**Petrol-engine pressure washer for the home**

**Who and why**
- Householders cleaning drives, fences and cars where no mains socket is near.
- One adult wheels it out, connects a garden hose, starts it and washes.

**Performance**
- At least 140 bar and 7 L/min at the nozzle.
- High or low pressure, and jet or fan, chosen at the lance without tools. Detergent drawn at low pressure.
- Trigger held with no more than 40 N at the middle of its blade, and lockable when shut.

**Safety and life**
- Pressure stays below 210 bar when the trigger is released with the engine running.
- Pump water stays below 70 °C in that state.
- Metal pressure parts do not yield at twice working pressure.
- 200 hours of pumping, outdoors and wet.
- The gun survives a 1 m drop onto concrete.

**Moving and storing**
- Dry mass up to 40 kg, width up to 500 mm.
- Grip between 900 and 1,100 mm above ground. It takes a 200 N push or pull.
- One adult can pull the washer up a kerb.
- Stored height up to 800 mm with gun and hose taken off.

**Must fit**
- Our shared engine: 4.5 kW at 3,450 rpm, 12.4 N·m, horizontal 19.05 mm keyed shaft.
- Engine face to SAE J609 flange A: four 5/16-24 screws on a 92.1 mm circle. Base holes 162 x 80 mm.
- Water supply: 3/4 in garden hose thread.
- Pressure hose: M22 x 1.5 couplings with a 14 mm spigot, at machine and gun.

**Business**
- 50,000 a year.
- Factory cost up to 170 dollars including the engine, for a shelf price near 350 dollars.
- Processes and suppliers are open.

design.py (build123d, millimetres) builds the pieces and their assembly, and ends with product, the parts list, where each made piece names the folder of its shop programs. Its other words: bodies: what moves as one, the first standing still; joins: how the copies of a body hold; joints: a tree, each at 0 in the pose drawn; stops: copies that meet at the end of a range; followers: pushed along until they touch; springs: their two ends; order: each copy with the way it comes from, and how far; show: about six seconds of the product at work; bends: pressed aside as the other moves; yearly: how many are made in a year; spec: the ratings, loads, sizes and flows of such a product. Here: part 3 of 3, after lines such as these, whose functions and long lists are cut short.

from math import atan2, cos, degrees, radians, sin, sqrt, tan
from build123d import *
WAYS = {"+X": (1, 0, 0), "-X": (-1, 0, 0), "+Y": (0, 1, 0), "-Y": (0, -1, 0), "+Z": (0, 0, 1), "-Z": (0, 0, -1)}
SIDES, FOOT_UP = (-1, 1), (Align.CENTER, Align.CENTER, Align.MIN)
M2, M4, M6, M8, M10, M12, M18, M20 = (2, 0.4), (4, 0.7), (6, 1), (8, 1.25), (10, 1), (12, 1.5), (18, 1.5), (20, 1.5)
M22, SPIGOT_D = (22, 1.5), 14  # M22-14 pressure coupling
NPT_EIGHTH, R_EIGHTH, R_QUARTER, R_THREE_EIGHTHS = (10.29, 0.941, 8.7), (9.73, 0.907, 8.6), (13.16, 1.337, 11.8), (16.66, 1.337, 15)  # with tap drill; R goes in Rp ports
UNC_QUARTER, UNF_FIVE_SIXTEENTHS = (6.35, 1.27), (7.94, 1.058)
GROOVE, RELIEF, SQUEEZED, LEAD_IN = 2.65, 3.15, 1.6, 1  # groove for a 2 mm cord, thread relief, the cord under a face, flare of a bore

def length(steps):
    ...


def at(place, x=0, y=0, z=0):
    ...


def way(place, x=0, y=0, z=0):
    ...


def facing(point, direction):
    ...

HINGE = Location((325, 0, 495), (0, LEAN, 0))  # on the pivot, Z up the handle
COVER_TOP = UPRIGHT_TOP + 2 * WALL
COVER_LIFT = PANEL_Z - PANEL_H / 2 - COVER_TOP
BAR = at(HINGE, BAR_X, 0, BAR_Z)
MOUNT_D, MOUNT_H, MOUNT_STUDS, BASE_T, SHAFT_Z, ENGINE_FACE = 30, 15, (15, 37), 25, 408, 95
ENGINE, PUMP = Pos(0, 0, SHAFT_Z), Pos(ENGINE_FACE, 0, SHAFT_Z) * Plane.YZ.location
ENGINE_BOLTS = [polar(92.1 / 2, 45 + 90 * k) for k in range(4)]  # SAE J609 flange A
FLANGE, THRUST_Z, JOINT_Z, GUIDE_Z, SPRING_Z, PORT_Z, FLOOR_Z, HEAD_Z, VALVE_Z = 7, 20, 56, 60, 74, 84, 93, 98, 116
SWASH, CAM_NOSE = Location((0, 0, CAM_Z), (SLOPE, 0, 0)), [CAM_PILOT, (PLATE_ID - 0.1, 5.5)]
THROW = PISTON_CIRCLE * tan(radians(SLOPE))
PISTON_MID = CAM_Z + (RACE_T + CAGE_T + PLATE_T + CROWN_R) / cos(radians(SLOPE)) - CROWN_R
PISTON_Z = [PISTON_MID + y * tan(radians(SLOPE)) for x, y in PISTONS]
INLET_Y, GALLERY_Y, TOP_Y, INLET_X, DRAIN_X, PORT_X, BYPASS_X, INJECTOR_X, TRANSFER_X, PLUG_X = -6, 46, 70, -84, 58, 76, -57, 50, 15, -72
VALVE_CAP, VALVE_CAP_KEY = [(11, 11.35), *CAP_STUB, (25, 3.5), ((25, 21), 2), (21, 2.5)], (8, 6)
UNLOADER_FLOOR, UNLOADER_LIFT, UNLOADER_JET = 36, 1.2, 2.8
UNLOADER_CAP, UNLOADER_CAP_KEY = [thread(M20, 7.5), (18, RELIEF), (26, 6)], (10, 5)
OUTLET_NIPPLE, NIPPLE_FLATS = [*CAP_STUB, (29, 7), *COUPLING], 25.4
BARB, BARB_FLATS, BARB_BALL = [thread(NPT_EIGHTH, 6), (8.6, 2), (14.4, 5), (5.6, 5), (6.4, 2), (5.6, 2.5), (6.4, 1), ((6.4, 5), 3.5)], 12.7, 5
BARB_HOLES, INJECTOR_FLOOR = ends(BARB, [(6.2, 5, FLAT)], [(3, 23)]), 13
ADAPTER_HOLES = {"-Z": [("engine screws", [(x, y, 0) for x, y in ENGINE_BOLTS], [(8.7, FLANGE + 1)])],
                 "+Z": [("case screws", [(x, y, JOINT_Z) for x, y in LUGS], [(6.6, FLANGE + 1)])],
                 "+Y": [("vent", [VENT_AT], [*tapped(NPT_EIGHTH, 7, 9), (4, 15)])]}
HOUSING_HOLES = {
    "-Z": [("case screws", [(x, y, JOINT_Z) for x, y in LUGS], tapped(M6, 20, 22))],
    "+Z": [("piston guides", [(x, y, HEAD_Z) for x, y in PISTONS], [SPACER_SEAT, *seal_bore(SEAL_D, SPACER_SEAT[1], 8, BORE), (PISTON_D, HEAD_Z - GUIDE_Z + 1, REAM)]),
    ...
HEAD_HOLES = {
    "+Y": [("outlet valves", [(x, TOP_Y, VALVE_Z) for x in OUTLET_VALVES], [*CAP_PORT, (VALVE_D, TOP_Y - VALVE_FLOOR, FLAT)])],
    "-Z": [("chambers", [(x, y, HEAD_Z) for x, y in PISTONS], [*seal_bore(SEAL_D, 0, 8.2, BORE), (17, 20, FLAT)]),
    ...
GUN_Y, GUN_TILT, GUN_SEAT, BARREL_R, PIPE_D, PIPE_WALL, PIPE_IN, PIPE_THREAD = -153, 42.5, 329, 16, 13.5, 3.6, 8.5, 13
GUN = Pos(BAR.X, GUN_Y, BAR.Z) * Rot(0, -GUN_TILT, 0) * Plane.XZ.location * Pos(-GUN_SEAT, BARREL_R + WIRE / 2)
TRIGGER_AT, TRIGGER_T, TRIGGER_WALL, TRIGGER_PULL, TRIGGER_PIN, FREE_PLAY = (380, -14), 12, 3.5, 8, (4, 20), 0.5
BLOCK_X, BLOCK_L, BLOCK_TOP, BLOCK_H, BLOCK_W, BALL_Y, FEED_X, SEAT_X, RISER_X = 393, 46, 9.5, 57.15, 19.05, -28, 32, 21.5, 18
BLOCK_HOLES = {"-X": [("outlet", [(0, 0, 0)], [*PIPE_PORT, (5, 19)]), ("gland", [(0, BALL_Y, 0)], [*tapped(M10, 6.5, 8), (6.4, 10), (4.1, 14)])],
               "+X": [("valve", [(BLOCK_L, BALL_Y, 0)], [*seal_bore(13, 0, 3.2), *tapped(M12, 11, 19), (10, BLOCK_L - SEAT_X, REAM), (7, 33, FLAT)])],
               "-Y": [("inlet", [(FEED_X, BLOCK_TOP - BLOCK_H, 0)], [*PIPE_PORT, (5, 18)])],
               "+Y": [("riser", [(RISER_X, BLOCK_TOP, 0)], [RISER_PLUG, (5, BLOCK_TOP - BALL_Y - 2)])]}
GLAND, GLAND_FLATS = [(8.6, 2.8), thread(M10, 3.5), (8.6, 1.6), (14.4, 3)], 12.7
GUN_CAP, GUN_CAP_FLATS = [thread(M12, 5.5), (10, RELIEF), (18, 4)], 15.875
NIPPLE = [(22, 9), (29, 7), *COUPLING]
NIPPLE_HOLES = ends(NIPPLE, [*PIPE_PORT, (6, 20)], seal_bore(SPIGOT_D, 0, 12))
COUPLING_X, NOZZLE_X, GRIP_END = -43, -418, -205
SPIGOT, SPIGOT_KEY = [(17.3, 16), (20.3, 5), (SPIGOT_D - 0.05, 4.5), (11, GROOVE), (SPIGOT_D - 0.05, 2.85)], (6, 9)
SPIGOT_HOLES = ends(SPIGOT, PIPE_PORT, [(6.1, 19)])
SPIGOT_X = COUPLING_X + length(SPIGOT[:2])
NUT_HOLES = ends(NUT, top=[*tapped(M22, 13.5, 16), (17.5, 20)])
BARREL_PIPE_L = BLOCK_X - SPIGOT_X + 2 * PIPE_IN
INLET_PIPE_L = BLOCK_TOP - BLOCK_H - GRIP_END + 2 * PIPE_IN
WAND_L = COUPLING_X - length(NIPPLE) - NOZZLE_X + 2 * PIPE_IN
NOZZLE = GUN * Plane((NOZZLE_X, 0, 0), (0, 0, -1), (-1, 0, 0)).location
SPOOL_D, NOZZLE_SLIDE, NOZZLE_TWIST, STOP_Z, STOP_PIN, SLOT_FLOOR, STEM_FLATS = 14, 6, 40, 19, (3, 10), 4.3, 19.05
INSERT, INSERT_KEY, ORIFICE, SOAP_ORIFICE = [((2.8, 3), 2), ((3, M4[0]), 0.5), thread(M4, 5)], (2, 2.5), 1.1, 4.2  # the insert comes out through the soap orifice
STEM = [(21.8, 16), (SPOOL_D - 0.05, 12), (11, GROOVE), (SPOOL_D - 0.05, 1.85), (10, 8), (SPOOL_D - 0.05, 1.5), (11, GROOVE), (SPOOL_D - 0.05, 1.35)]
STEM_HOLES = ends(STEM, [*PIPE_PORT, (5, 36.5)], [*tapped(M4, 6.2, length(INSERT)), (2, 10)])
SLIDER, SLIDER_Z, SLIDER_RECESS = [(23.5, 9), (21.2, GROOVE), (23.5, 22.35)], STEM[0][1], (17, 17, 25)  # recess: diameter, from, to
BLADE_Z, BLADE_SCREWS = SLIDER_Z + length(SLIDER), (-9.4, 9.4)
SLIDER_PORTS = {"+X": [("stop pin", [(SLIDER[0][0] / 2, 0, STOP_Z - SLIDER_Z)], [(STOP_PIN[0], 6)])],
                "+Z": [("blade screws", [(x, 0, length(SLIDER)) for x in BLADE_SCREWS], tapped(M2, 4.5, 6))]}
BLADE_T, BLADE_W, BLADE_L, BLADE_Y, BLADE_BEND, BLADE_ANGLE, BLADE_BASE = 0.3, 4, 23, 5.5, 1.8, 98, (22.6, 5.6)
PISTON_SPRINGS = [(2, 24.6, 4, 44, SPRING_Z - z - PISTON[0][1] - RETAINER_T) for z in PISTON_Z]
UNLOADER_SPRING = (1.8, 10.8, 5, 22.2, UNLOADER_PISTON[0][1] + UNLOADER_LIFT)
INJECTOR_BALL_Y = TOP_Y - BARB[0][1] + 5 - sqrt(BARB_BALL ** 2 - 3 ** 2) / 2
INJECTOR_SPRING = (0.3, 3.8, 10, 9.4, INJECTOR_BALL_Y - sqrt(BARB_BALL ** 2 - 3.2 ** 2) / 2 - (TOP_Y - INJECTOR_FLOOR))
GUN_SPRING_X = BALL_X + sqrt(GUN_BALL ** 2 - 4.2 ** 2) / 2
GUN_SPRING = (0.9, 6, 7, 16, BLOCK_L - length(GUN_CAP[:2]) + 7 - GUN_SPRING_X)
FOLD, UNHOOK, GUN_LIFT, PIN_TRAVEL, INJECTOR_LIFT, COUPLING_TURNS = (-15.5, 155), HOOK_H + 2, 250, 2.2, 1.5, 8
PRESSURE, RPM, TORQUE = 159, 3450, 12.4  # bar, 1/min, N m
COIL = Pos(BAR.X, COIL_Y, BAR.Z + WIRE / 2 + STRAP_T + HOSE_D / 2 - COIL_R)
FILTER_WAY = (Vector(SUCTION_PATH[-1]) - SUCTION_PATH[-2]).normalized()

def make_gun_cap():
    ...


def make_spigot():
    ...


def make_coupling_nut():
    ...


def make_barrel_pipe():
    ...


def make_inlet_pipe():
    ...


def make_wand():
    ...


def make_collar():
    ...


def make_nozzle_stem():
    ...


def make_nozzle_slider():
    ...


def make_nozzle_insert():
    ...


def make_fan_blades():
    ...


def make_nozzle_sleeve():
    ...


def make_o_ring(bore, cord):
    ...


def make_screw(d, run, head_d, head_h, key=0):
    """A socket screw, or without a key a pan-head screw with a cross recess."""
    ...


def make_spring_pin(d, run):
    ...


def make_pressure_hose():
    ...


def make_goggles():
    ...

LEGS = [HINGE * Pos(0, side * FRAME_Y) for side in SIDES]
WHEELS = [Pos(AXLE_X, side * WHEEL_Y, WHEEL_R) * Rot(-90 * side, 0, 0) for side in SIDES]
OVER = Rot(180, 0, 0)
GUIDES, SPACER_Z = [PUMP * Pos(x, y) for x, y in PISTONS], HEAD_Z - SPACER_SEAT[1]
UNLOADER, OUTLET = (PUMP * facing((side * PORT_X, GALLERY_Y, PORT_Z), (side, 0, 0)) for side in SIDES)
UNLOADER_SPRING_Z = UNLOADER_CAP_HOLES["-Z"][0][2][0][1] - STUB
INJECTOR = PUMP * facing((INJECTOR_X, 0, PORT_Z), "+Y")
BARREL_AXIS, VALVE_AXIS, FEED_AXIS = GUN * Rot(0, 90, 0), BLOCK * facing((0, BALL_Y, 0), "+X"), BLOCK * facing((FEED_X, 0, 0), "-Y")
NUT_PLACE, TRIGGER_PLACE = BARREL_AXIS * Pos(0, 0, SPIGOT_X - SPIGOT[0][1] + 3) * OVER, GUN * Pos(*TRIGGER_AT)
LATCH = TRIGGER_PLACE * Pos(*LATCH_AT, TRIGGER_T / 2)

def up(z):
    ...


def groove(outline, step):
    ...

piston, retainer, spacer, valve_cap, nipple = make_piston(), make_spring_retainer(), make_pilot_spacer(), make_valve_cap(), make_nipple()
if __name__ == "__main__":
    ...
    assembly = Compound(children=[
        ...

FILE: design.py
        VALVE_AXIS * up(BLOCK_L - length(GUN_CAP[:2])) * make_gun_cap(),  # Gun cap-1
        VALVE_AXIS * up(BLOCK_L - RELIEF / 2) * make_o_ring(10, 2),  # Valve O-ring-4

        FEED_AXIS * up(BLOCK_H - BLOCK_TOP - PIPE_IN) * make_inlet_pipe(),  # Inlet pipe-1
        *[place * nipple for place in (FEED_AXIS * up(-GRIP_END), BARREL_AXIS * up(COUPLING_X - length(NIPPLE)))],  # Nipple
        BARREL_AXIS * up(SPIGOT_X - PIPE_IN) * make_barrel_pipe(),  # Barrel pipe-1
        BARREL_AXIS * up(SPIGOT_X) * OVER * make_spigot(),  # Spigot-1
        BARREL_AXIS * up(SPIGOT_X) * OVER * groove(SPIGOT, 3) * make_o_ring(11, 2),  # Spigot O-ring-1
        NUT_PLACE * make_coupling_nut(),  # Coupling nut-1
        NUT_PLACE * make_collar(),  # Collar-1
        BARREL_AXIS * up(NOZZLE_X - PIPE_IN) * make_wand(),  # Wand-1
        NOZZLE * make_nozzle_stem(),  # Nozzle stem-1
        *[NOZZLE * groove(STEM, step) * make_o_ring(11, 2) for step in (2, 6)],  # Spigot O-ring
        NOZZLE * up(length(STEM) - length(INSERT)) * make_nozzle_insert(),  # Nozzle insert-1
        NOZZLE * up(SLIDER_Z) * make_nozzle_slider(),  # Nozzle slider-1
        NOZZLE * facing((SLOT_FLOOR + 0.3, 0, STOP_Z), "+X") * make_spring_pin(*STOP_PIN),  # Stop pin-1
        NOZZLE * up(SLIDER_Z) * groove(SLIDER, 1) * make_o_ring(21, 2),  # Sleeve O-ring-1
        NOZZLE * up(BLADE_Z) * make_fan_blades(),  # Fan blades-1
        *[NOZZLE * Pos(x, 0, BLADE_Z + BLADE_T) * make_screw(2, 4, 4, 1.6) for x in BLADE_SCREWS],  # Blade screw
        NOZZLE * make_nozzle_sleeve(),  # Nozzle sleeve-1
        COIL * make_pressure_hose(),  # Pressure hose-1
        Pos(BAR.X, -GUN_Y, BAR.Z) * make_goggles(),  # Goggles-1
    ])


def made(material, finish, *names, **more):
    return {name: {"folder": name.lower().replace(" ", "_"), "material": material, "finish": finish, **more,
                   **({"threads": THREADS[name]} if name in THREADS else {})} for name in names}


def bought(name, material, finish, grams, *threads, **more):
    return {"bought": name, "material": material, "finish": finish, "grams": grams, "threads": list(threads), **more}


def screwed(size, start, end, male=True, place=Location()):
    return {"male": male, "d": size[0], "pitch": size[1], "from": at(place, z=start), "to": at(place, z=end)}


def threads(outline=(), *tables):
    outside = [screwed(s[::2], length(outline[:k]), length(outline[:k + 1])) for k, s in enumerate(outline) if len(s) == 3]
    return outside + [screwed(s[::2], -before[1], -s[1], False, facing(mouth, face)) for holes in tables for face, group in holes.items() for name, mouths, steps in group
                      for mouth in mouths for s, before in zip(steps, [(0, 0), *steps]) if len(s) == 3 and not isinstance(s[2], str)]


def copies(name, last, first=1):
    return [f"{name}-{k}" for k in range(first, last + 1)]


def put(names, source=None, travel=60, **more):
    return {"put": [names] if isinstance(names, str) else names, **({"from": WAYS[source] if isinstance(source, str) else source, "travel": travel} if source else {}), **more}


def group(name, *steps):
    return {"group": name, "steps": list(steps)}


def joint(name, kind, on, place, span=None, **more):
    return {"name": name, "type": kind, "on": on, "moves": name, "at": at(place), "axis": way(place, z=1), **({"range": span} if span else {}), **more}


def spring(copy, on, moves, place, sizes):
    return {"copy": copy, "from": [on, at(place)], "to": [moves, at(place, z=sizes[-1])]}


THREADS = {"Adapter": threads((), ADAPTER_HOLES), "Piston housing": threads((), HOUSING_HOLES), "Pump head": threads((), HEAD_HOLES), "Valve cap": threads(VALVE_CAP),
           "Unloader cap": threads(UNLOADER_CAP), "Outlet nipple": threads(OUTLET_NIPPLE), "Injector barb": threads(BARB), "Valve body": threads((), BLOCK_HOLES),
           "Gland": threads(GLAND), "Gun cap": threads(GUN_CAP), "Nipple": threads(NIPPLE, NIPPLE_HOLES), "Spigot": threads((), SPIGOT_HOLES),
           "Coupling nut": threads((), NUT_HOLES), "Nozzle stem": threads((), STEM_HOLES), "Nozzle insert": threads(INSERT), "Nozzle slider": threads((), SLIDER_PORTS),
           **{name: [screwed(R_QUARTER, 0, PIPE_IN), screwed(R_QUARTER, run - PIPE_IN, run)]
              for name, run in (("Barrel pipe", BARREL_PIPE_L), ("Inlet pipe", INLET_PIPE_L), ("Wand", WAND_L))}}
ENGINE_NAME = "petrol engine 4.5 kW 3450 rpm, horizontal shaft"
ENGINE_PARTS = {"Engine block": ("aluminium", "aluminium", 10500), "Blower housing": ("steel", "dark grey paint", 1500), "Recoil cover": ("steel", "black paint", 550),
                "Starter grip": ("plastic", "black plastic", 30), "Fuel tank": ("HDPE", "black plastic", 700), "Fuel cap": ("HDPE", "#c0281e plastic", 30),
                "Air cleaner": ("plastic", "black plastic", 600), "Muffler": ("steel", "blackened steel", 800), "Muffler guard": ("steel", "zinc steel", 290),
                "Crankshaft": ("steel", "steel", 480)}
UP_HANDLE, REARWARD, FORWARD, GUN_UP = way(HINGE, z=1), way(GUN, 1), way(GUN, -1), way(GUN, y=1)
STROKES = [[PISTON_MID + side * THROW - z for side in SIDES] for z in PISTON_Z]

product = {
    "name": "Petrol-engine pressure washer",
    "yearly": 50000,
    "pieces": {
        **made("mild steel S235", "#c0281e paint", "Frame tube", "Deck", "Hinge bracket", "Axle", "Handle"),
        **made("structural steel S355", "#c0281e paint", "Wand hook"),
        **made("structural steel S355", "zinc steel", "Rack bar", "Rack hook"),  # hooks and rack are of bright-drawn wire
        **made("structural steel S355", "zinc steel", "Rack bail", flexible=True),
        **made("stainless steel 304", "stainless steel", "Barrel pipe", "Inlet pipe", "Wand", "Push pin"),
        **made("stainless steel 304", "stainless steel", "Unloader spring", "Injector spring", "Gun spring"),
        **made("structural steel S355", "light grey paint", "Outer rim", "Inner rim"),
        **made("mild steel S235", "light grey paint", "Hub"),
        **made("PP", "black plastic", "Locking cover", "Handle cap", "Panel", "Collar"),
        **made("rubber EPDM", "black rubber", "Foot"),
        **made("aluminium A380", "aluminium", "Adapter", "Piston housing"),  # impregnated against porosity after machining
        **made("brass CW617N", "brass", "Pump head"),
        **made("sintered steel", "steel", "Cam"),
        **made("bearing steel 100Cr6", "steel", "Wobble plate"),
        **made("stainless steel 420", "stainless steel", "Piston"),
        **made("spring steel", "steel", "Spring retainer", "Upper piston spring", "Lower piston spring"),  # one spring at two points of its stroke
        **made("brass C360", "brass", "Pilot spacer", "Valve cap", "Unloader cap", "Unloader seat", "Venturi", "Outlet nipple", "Injector barb", "Valve body",
               "Gland", "Gun cap", "Nipple", "Spigot", "Coupling nut", "Nozzle stem", "Nozzle slider"),
        **made("stainless steel 303", "stainless steel", "Unloader piston", "Ball seat", "Nozzle insert"),
        **made("stainless spring steel 301", "stainless steel", "Fan blades", flexible=True),
        **made("PA6-GF30", "black plastic", "Near shell", "Far shell", "Nozzle sleeve"),
        **made("PA6-GF30", "#c0281e plastic", "Trigger", "Safety latch"),
        **{name: bought(ENGINE_NAME, *part) for name, part in ENGINE_PARTS.items()},
        "Engine block": bought(ENGINE_NAME, *ENGINE_PARTS["Engine block"], *(screwed(UNF_FIVE_SIXTEENTHS, 0, 18, False, facing((ENGINE_FACE, y, z), "-X")) for y, z in ENGINE_BOLTS)),
        **{name: {"bought": standard} for name, standard in {  # socket screws are of class 12.9; these and the blade screws have a locking patch
            "Foot screw": "ISO4017 M8x45", "Wheel bolt": "ISO4017 M6x16", "Wheel nut": "ISO7040 M6", "Case screw": "ISO4762 M6x25", "Head screw": "ISO4762 M6x35",
            "Shell screw": "TAPPING 3.5x16", "Latch rivet": "RIVET 3x8"}.items()},
        **{name: {"bought": standard, "material": "stainless steel 304", "finish": "stainless steel"} for name, standard in {
            "Injector ball": "BALL 5", "Gun ball": "BALL 6", "Trigger pin": "ISO2338 4x20", "Blade screw": "ISO7045 M2x4"}.items()},
        **{f"{name} O-ring": {"bought": f"ORING {size}", "material": "rubber NBR"} for name, size in {  # 90 Shore A where they hold the pressure
            "Engine": "41.28x2.62", "Case": "82x2", "Check valve": "11x2", "Valve": "10x2", "Cap": "16x2", "Transfer": "6x2", "Unloader": "18x2",
            "Pin": "4x1.5", "Spigot": "11x2", "Sleeve": "21x2"}.items()},
        "Flange nut": bought("flanged locknut M8, DIN 6927", "steel", "zinc steel", 8, screwed(M8, 0, 9.4, False)),
        "Hinge nut": bought("flanged locknut 1/4-20", "steel", "zinc steel", 5, screwed(UNC_QUARTER, 0, 7.5, False)),
        "Hinge bolt": bought("carriage bolt 1/4-20 x 1 3/4 in", "steel", "zinc steel", 14, screwed(UNC_QUARTER, -25, -44.45)),
        "Engine screw": bought("socket cap screw 5/16-24 x 1 in", "steel", "zinc steel", 15, screwed(UNF_FIVE_SIXTEENTHS, 0, -25.4)),
        "Lock washer": bought("ribbed conical lock washer M8", "steel", "zinc steel", 1),
        "Foot washer": bought("flat washer 0.34 x 1 in, 10 gauge", "steel", "zinc steel", 12),
        "Bush": bought("flanged sleeve bearing 5/8 x 7/8 x 1/2 in, oiled", "sintered bronze", "bronze", 20),
        "Push nut": bought("capped push nut clip, 5/8 in", "spring steel", "zinc steel", 8),
        "Rubber mount": bought("rubber mount 30 x 15 with M8 studs", "rubber NR", "black rubber", 45, screwed(M8, -MOUNT_STUDS[0], 0), screwed(M8, MOUNT_H, MOUNT_H + MOUNT_STUDS[1])),
        "Grommet": bought("grommet for a 1/2 in hole", "rubber EPDM", "black rubber", 1),
        "Tube plug": bought("ribbed plug for 1 in square tube, 16 gauge", "LDPE", "black plastic", 4),
        "Hook cap": bought("vinyl cap 5 mm", "PVC", "black plastic", 1),
        "Tyre": bought("tyre 2.50-4 with inner tube", "rubber NR", "black rubber", 620),
        "Bearing washer": bought("thrust bearing washer AS 4565", "bearing steel 100Cr6", "steel", 13),
        "Needle cage": bought("needle roller thrust bearing AXK 4565", "bearing steel 100Cr6", "steel", 20),
        "Oil seal": bought("lip seal 15 x 22 x 5", "rubber NBR", "black rubber", 1),
        "Water seal": bought("high-pressure lip seal 15 x 22 x 5, 200 bar", "rubber NBR", "black rubber", 1),
        "Check valve": bought("check valve cartridge 14.4 x 18 with a 45 degree nose, 200 bar", "stainless steel 304", "stainless steel", 5),
        "Gallery plug": bought("socket plug R1/8", "brass", "brass", 4, screwed(R_EIGHTH, 0, -8)),
        "Riser plug": bought("ball expander sealing plug 6 x 6.5, 345 bar", "stainless steel 303", "stainless steel", 1),
        "Latch washer": bought("wave spring washer 3.2 x 7, 1 high, 20 N at 0.5", "stainless spring steel 301", "stainless steel", 0.1),
        "Stop pin": bought("spring pin ISO 8752 3 x 10", "stainless spring steel 301", "stainless steel", 0.4),
        "Drain plug": bought("socket plug R3/8", "brass", "brass", 16, screwed(R_THREE_EIGHTHS, 0, -9.5)),
        "Vent": bought("breather valve 1/8 NPT, 0.07 to 0.35 bar", "brass", "brass", 9, screwed(NPT_EIGHTH, 1, -5.5)),
        "Thermal valve": bought("thermal relief valve R1/4, 62 C", "brass", "brass", 60, screwed(R_QUARTER, 3, -8)),
        "Inlet connector": bought("garden hose connector with screen, R3/8", "brass", "brass", 65, screwed(R_THREE_EIGHTHS, 1, -10)),
        "Drain hose": bought("drain hose, 5.6 bore", "rubber EPDM", "black rubber", 20),
        "Detergent hose": bought("clear vinyl hose, 5.6 bore", "PVC", "clear", 42, flexible=True),
        "Detergent filter": bought("suction filter with barb", "PP", "dark grey plastic", 4),
        "Hose clamp": bought("spring band hose clip 8.5", "spring steel", "zinc steel", 1),
        "Pressure hose": bought("pressure hose 15 m with M22 ends, 210 bar", "rubber", "black rubber", 1800),
        "Goggles": bought("safety goggles", "PVC", "clear", 70)},
    "bodies": {
        "frame": ["Frame tube-1"],
        **{name: [f"{piece}-{k}" for piece in ("Outer rim", "Inner rim", "Hub", "Tyre")] + copies("Bush", 2 * k, 2 * k - 1)
           + copies("Wheel bolt", 4 * k, 4 * k - 3) + copies("Wheel nut", 4 * k, 4 * k - 3) for k, name in ((1, "near wheel"), (2, "far wheel"))},
        "crank": ["Crankshaft-1", "Cam-1", "Wobble plate-1", "Needle cage-2", *copies("Bearing washer", 3, 2)],  # the plate only wobbles, and the cages turn at half speed
        **{f"piston {k}": [f"Piston-{k}", f"Spring retainer-{k}"] for k in (1, 2, 3)},
        "unloader": ["Unloader piston-1"],
        "injector": ["Injector ball-1"],
        "handle": ["Handle-1", "Panel-1", "Rack bail-1", "Rack bar-1", "Rack hook-1", *copies("Handle cap", 2), *copies("Hook cap", 3, 2)],
        "near cover": ["Locking cover-1"],
        "far cover": ["Locking cover-2"],
        "hose": ["Pressure hose-1"],
        "goggles": ["Goggles-1"],
        "gun": [f"{name}-1" for name in ("Near shell", "Far shell", "Trigger pin", "Valve body", "Riser plug", "Ball seat", "Gun spring", "Gland", "Pin O-ring", "Gun cap",
                                         "Inlet pipe", "Barrel pipe", "Spigot", "Wand", "Nozzle stem", "Nozzle insert")]
        + ["Valve O-ring-4", *copies("Shell screw", 3), *copies("Nipple", 2), *copies("Spigot O-ring", 3)],
        "collar": ["Coupling nut-1", "Collar-1"],
        "trigger": ["Trigger-1", "Latch rivet-1", "Latch washer-1"],
        "latch": ["Safety latch-1"],
        "gun valve": ["Push pin-1"],
        "gun ball": ["Gun ball-1"],
        "nozzle": ["Nozzle slider-1", "Sleeve O-ring-1", "Stop pin-1", "Fan blades-1", *copies("Blade screw", 2)],
        "fan": ["Nozzle sleeve-1"]},
    "joins": [  # pipe threads wedge on their taper, and an anaerobic sealant seals and locks them
        *(["Frame tube-1", name, "weld"] for name in ("Deck-1", "Axle-1", "Wand hook-1", *copies("Hinge bracket", 2))),  # MIG
        *([f"Hub-{k}", f"Inner rim-{k}", "weld"] for k in (1, 2)),  # MIG
        ["Rack bar-1", "Rack bail-1", "weld"], ["Rack hook-1", "Rack bar-1", "weld"], ["Rack hook-1", "Rack bail-1", "weld"],  # cross-wire resistance welds
        ["Panel-1", "Handle-1", "snap"],  # the handle's legs are what springs aside
        ["Rack bail-1", "Handle-1", "snap"],  # one tip goes deep into its hole, then the other springs in
        *([f"Tube plug-{k}", "Frame tube-1", "press"] for k in (1, 2)),
        *([f"Bush-{k}", f"Hub-{(k + 1) // 2}", "press"] for k in (1, 2, 3, 4)),
        *([f"Push nut-{k}", "Axle-1", "press"] for k in (1, 2)),  # their teeth bite into it
        ["Hook cap-1", "Wand hook-1", "press"], ["Hook cap-2", "Rack bar-1", "press"], ["Hook cap-3", "Rack bar-1", "press"],  # stretched on
        *([f"Spring retainer-{k}", f"Piston-{k}", "snap"] for k in (1, 2, 3)),
        ["Drain hose-1", "Thermal valve-1", "press"], ["Detergent hose-1", "Injector barb-1", "press"], ["Detergent filter-1", "Detergent hose-1", "press"],
        ["Hose clamp-1", "Drain hose-1", "clamp"], ["Hose clamp-2", "Drain hose-1", "clamp"], ["Hose clamp-3", "Detergent hose-1", "clamp"],
        *([name, "Valve body-1", "press"] for name in ("Ball seat-1", "Riser plug-1")),  # the plug is spread by its ball once it is in
        ["Collar-1", "Coupling nut-1", "overmould"], ["Stop pin-1", "Nozzle slider-1", "press"]],  # the pin springs in from 3.3

    "joints": [
        joint("near wheel", "hinge", "frame", WHEELS[0] * OVER),
        joint("far wheel", "hinge", "frame", WHEELS[1]),
        joint("crank", "hinge", "frame", PUMP),
        *(joint(f"piston {k + 1}", "slide", "frame", GUIDES[k] * up(SPRING_Z), STROKES[k]) for k in range(3)),
        joint("unloader", "slide", "frame", UNLOADER, [0, UNLOADER_LIFT], holds_by="load"),
        joint("injector", "slide", "frame", INJECTOR * up(INJECTOR_BALL_Y) * OVER, [0, INJECTOR_LIFT], holds_by="load"),
        joint("gun", "slide", "frame", facing(BAR, GUN_UP), [0, GUN_LIFT], loose=True),
        joint("hose", "slide", "handle", Pos(BAR), [0, UNHOOK], loose=True),
        joint("goggles", "slide", "handle", Pos(BAR), [0, UNHOOK], loose=True, after={"hose": UNHOOK}),
        joint("handle", "hinge", "frame", HINGE * Rot(-90, 0, 0), FOLD, after={"near cover": COVER_LIFT, "far cover": COVER_LIFT}, holds_by=["Locking cover-1", "Frame tube-1"]),
        *(joint(name, "slide", "handle", leg * up(COVER_TOP), [0, COVER_LIFT], holds_by="hand") for name, leg in zip(("near cover", "far cover"), LEGS)),
        joint("trigger", "hinge", "gun", TRIGGER_PLACE, [0, TRIGGER_PULL], holds_by="hand"),
        joint("latch", "hinge", "trigger", LATCH * OVER, [0, 90], holds_by=["Latch washer-1", "Safety latch-1"]),
        joint("gun valve", "slide", "gun", VALVE_AXIS, [0, PIN_TRAVEL]),
        joint("gun ball", "slide", "gun", VALVE_AXIS, [0, PIN_TRAVEL - FREE_PLAY]),
        joint("collar", "screw", "gun", NUT_PLACE * OVER, [0, 360 * COUPLING_TURNS], pitch=M22[1], comes_out=True),  # undone, it lets the wand pull off
        joint("nozzle", "slide", "gun", NOZZLE, [0, NOZZLE_SLIDE], holds_by=["Spigot O-ring-2", "Nozzle slider-1"]),
        joint("fan", "hinge", "nozzle", NOZZLE * up(SLIDER_Z), [0, NOZZLE_TWIST], holds_by=["Sleeve O-ring-1", "Nozzle sleeve-1"])],
    "stops": [
        *({"joint": name, "at": end, "between": [f"Locking cover-{k}", other]} for k, name in ((1, "near cover"), (2, "far cover")) for end, other in ((0, f"Tube plug-{k}"), (COVER_LIFT, "Panel-1"))),
        {"joint": "handle", "at": FOLD[0], "between": ["Handle-1", "Tube plug-1"]},  # folded back, it lies on the ground
        {"joint": "collar", "at": 0, "between": ["Coupling nut-1", "Spigot-1"]},
        *({"joint": "unloader", "at": end, "between": ["Unloader piston-1", other]} for end, other in ((0, "Unloader seat-1"), (UNLOADER_LIFT, "Unloader cap-1"))),
        *({"joint": "trigger", "at": end, "between": ["Trigger-1", "Far shell-1"]} for end in (0, TRIGGER_PULL)),
        *({"joint": "latch", "at": end, "between": ["Safety latch-1", "Trigger-1"]} for end in (0, 90)),
        {"joint": "gun ball", "at": 0, "between": ["Gun ball-1", "Ball seat-1"]},
        *({"joint": "nozzle", "at": end, "between": ["Stop pin-1", "Nozzle stem-1"]} for end in (0, NOZZLE_SLIDE)),
        *({"joint": "fan", "at": end, "between": ["Nozzle sleeve-1", "Stop pin-1"]} for end in (0, NOZZLE_TWIST))],
    "followers": [*({"joint": f"piston {k}", "between": [f"Piston-{k}", "Wobble plate-1"], "toward": -1} for k in (1, 2, 3)),
                  {"joint": "gun valve", "between": ["Push pin-1", "Trigger-1"], "toward": -1}, {"joint": "gun ball", "between": ["Gun ball-1", "Push pin-1"], "toward": -1}],
    "bends": [["Fan blades-1", "Nozzle sleeve-1"]],
    "springs": [*(spring(name, "frame", f"piston {k + 1}", GUIDES[k] * up(SPRING_Z) * OVER, PISTON_SPRINGS[k])
                  for k, name in enumerate([*copies("Upper piston spring", 2), "Lower piston spring-1"])),
                spring("Unloader spring-1", "frame", "unloader", UNLOADER * up(UNLOADER_SPRING_Z) * OVER, UNLOADER_SPRING),
                spring("Injector spring-1", "frame", "injector", INJECTOR * up(TOP_Y - INJECTOR_FLOOR), INJECTOR_SPRING),
                spring("Gun spring-1", "gun", "gun ball", VALVE_AXIS * up(GUN_SPRING_X + GUN_SPRING[-1]) * OVER, GUN_SPRING)],
    "order": [
        put("Frame tube-1"), put("Deck-1", "+Z", 320), put(copies("Hinge bracket", 2), UP_HANDLE, 130), put("Axle-1", "-Y", 400), put("Wand hook-1", "-Y", 60),
        put(copies("Tube plug", 2), UP_HANDLE, 30), put(["Grommet-1", "Hook cap-1"], "+Z", 40),
        *(put(copies(name, 2), "-Z") for name in ("Foot", "Foot washer", "Foot screw")), put(copies("Flange nut", 2), "+Z", 30),
        *(step for k, out, back in ((1, "-Y", "+Y"), (2, "+Y", "-Y")) for step in (
            group(f"wheel {k}", put(f"Inner rim-{k}"), put(f"Hub-{k}", back), put(f"Bush-{2 * k}", back), put(f"Tyre-{k}", out, 90), put(f"Outer rim-{k}", out),
                  put(f"Bush-{2 * k - 1}", out),
                  put(copies("Wheel bolt", 4 * k, 4 * k - 3), out), put(copies("Wheel nut", 4 * k, 4 * k - 3), back, 80)),
            put(f"@wheel {k}", out, 110), put(f"Push nut-{k}", out, 30))),
        group("head", put("Pump head-1"), put(copies("Check valve O-ring", 6, 4), "+Z"), put(copies("Check valve", 6, 4), "+Z"), put(copies("Cap O-ring", 3), "+Z"),
              put(copies("Valve cap", 3), "+Z"), put("Gallery plug-1", "-Y"), put(copies("Check valve", 3), "-X"), put([*copies("Check valve O-ring", 3), *copies("Water seal", 3), "Transfer O-ring-1"], "-X")),
        group("drive", put("Adapter-1"), put("Case O-ring-1", "+X"), put("Engine O-ring-1", "-X"),
              *(put(name, "+X", 70) for name in ("Bearing washer-1", "Needle cage-1", "Bearing washer-2", "Cam-1")),
              *(put(name, path=[way(PUMP * SWASH, z=10), (50, 0, 0)]) for name in ("Bearing washer-3", "Needle cage-2", "Wobble plate-1"))),
        *(group(f"piston {k}", put(f"Piston-{k}"), put(f"Spring retainer-{k}", "-Y", 30)) for k in (1, 2, 3)),
        group("venturi", put("Venturi-1"), put("Valve O-ring-2", "-Y", 20), put("Valve O-ring-3", "+Y", 20)),
        group("pump", put("Piston housing-1"), put(copies("Oil seal", 3), "+X"), put([*copies("Upper piston spring", 2), "Lower piston spring-1"], "-X"),
              *(put(f"@piston {k}", "-X", 80) for k in (1, 2, 3)), put("@drive", "-X"), put(copies("Case screw", 3), "-X", 90),
              put(copies("Pilot spacer", 3), "+X"), put("@head", "+X"), put(copies("Head screw", 4), "+X"),
              *(put(name, "-Y", 70) for name in ("Valve O-ring-1", "Unloader seat-1", "Unloader piston-1", "Unloader spring-1", "Unloader O-ring-1", "Unloader cap-1", "Inlet connector-1")),
              *(put(name, "+Y") for name in ("@venturi", "Cap O-ring-4", "Outlet nipple-1", "Drain plug-1")),
              *(put(name, "+Z") for name in ("Injector spring-1", "Injector ball-1", "Injector barb-1", "Thermal valve-1"))),
        group("engine", put([f"{name}-1" for name in ENGINE_PARTS]), put("@pump", "+X", 90),
              *(put(f"{name}-{k + 1}", path=[(rise, 0, 0), way(PUMP, x, y)]) for name, rise in (("Lock washer", 2), ("Engine screw", 26)) for k, (x, y) in enumerate(ENGINE_BOLTS)),
              put("Vent-1", "+Z")),  # first the oil that cam, bearings and piston springs run in is poured through its port
        put(copies("Rubber mount", 4), "+Z", 30), put(copies("Flange nut", 6, 3), "-Z", 30), put("@engine", "+Z", 320), put(copies("Flange nut", 10, 7), "+Z", 14),
        put(["Drain hose-1", "Detergent hose-1"], in_place="threaded"), put(copies("Hose clamp", 3), in_place="opened"), put("Detergent filter-1", FILTER_WAY, 20),
        group("rack", put("Rack bail-1"), put("Rack bar-1", "-X"), put("Rack hook-1", "+X"), put(copies("Hook cap", 3, 2), "+Z")),
        group("handle", put("Handle-1"), put("Panel-1", way(HINGE, -1)), put("@rack", way(HINGE, 1)), put(copies("Locking cover", 2), -UP_HANDLE, 130), put(copies("Handle cap", 2), -UP_HANDLE)),
        put("@handle", UP_HANDLE, 130), put("Hinge bolt-1", "-Y"), put("Hinge bolt-2", "+Y"), put("Hinge nut-1", "+Y", 20), put("Hinge nut-2", "-Y", 20),
        group("coupling", put("Coupling nut-1"), put("Collar-1", REARWARD), put("Spigot-1", FORWARD), put("Spigot O-ring-1", FORWARD)),  # the collar is moulded on
        group("gun valve", put("Valve body-1"), put("Riser plug-1", GUN_UP),
              *(put(name, REARWARD) for name in ("Ball seat-1", "Gun ball-1", "Gun spring-1", "Valve O-ring-4", "Gun cap-1")),
              *(put(name, FORWARD) for name in ("Pin O-ring-1", "Gland-1", "Push pin-1", "Barrel pipe-1")), put("Inlet pipe-1", -GUN_UP), put("Nipple-1", -GUN_UP)),
        group("trigger", put("Trigger-1"), put("Safety latch-1", "+Y"), put("Latch washer-1", "+Y"), put("Latch rivet-1", "-Y")),
        group("wand", put("Wand-1"), put("Nipple-2", REARWARD),
              *(put(names, FORWARD, 90) for names in ("Nozzle stem-1", "Spigot O-ring-2", "Spigot O-ring-3", "Nozzle insert-1", "Nozzle slider-1", "Sleeve O-ring-1",
                                                      "Fan blades-1", copies("Blade screw", 2), "Nozzle sleeve-1")), put("Stop pin-1", "+Y")),
        group("gun", put("Far shell-1"), *(put(names, "-Y") for names in ("@gun valve", "Trigger pin-1", "@trigger", "Near shell-1", copies("Shell screw", 2))),
              put("Shell screw-3", "+Y"), put("@coupling", FORWARD), put("@wand", FORWARD)),
        put("@gun", path=[GUN_UP * 20, (0, 0, 60), (0, -120, 0)]),
        *(put(name, path=[(0, 0, lift), (0, 120, 0)]) for name, lift in (("Goggles-1", 75), ("Pressure hose-1", UNHOOK)))],
    "show": [{"move": {"gun": GUN_LIFT}, "seconds": 0.6},
             {"move": {"crank": 720, "unloader": UNLOADER_LIFT}, "seconds": 1, "steady": True},
             {"move": {"crank": 1080, "trigger": TRIGGER_PULL, "unloader": 0}, "seconds": 0.6, "steady": True},
             {"move": {"crank": 1440, "fan": NOZZLE_TWIST}, "seconds": 0.7, "steady": True},
             {"move": {"crank": 1800, "nozzle": NOZZLE_SLIDE, "injector": INJECTOR_LIFT}, "seconds": 0.7, "steady": True},
             {"move": {"crank": 2160, "trigger": 0, "injector": 0, "unloader": UNLOADER_LIFT}, "seconds": 0.6, "steady": True},
             {"move": {"near cover": COVER_LIFT, "far cover": COVER_LIFT, "unloader": 0}, "seconds": 0.7},
             {"move": {"handle": 80}, "seconds": 1.2}],
    "spec": {
        "size": [860, 445, 1000], "grams": 34000, "rpm": RPM, "use": "outdoor",
        "mates": [["Outlet nipple-1", "M22x1.5"], ["Nipple-1", "M22x1.5"], ["Adapter-1", "PCD 92.1"]],
        "work": [{"drive": "crank", "by": "motor", "out": "piston 3", "travel": 4.9, "newtons": 2800, "rated": 1000 * TORQUE},
                 {"drive": "trigger", "by": "hand", "out": "gun ball", "travel": 1.2, "newtons": 200}],
        "loads": [*({"in": f"{name}-1", "bar": PRESSURE} for name in ("Pump head", "Piston housing", "Valve body", "Barrel pipe", "Wand", "Nozzle slider")),
                  {"joint": "crank", "newton_metres": TORQUE}],
        "flows": [{"of": "water", "bar": PRESSURE, "in": at(PUMP, INLET_X - 5, INLET_Y, PORT_Z), "out": at(OUTLET, z=8)},  # in use, the pressure hose joins the two
                  {"of": "water", "bar": PRESSURE, "in": at(FEED_AXIS, z=17 - GRIP_END), "out": at(NOZZLE, z=length(STEM) + 3), "open": {"trigger": TRIGGER_PULL}, "shut": {"trigger": 0}}]},
}
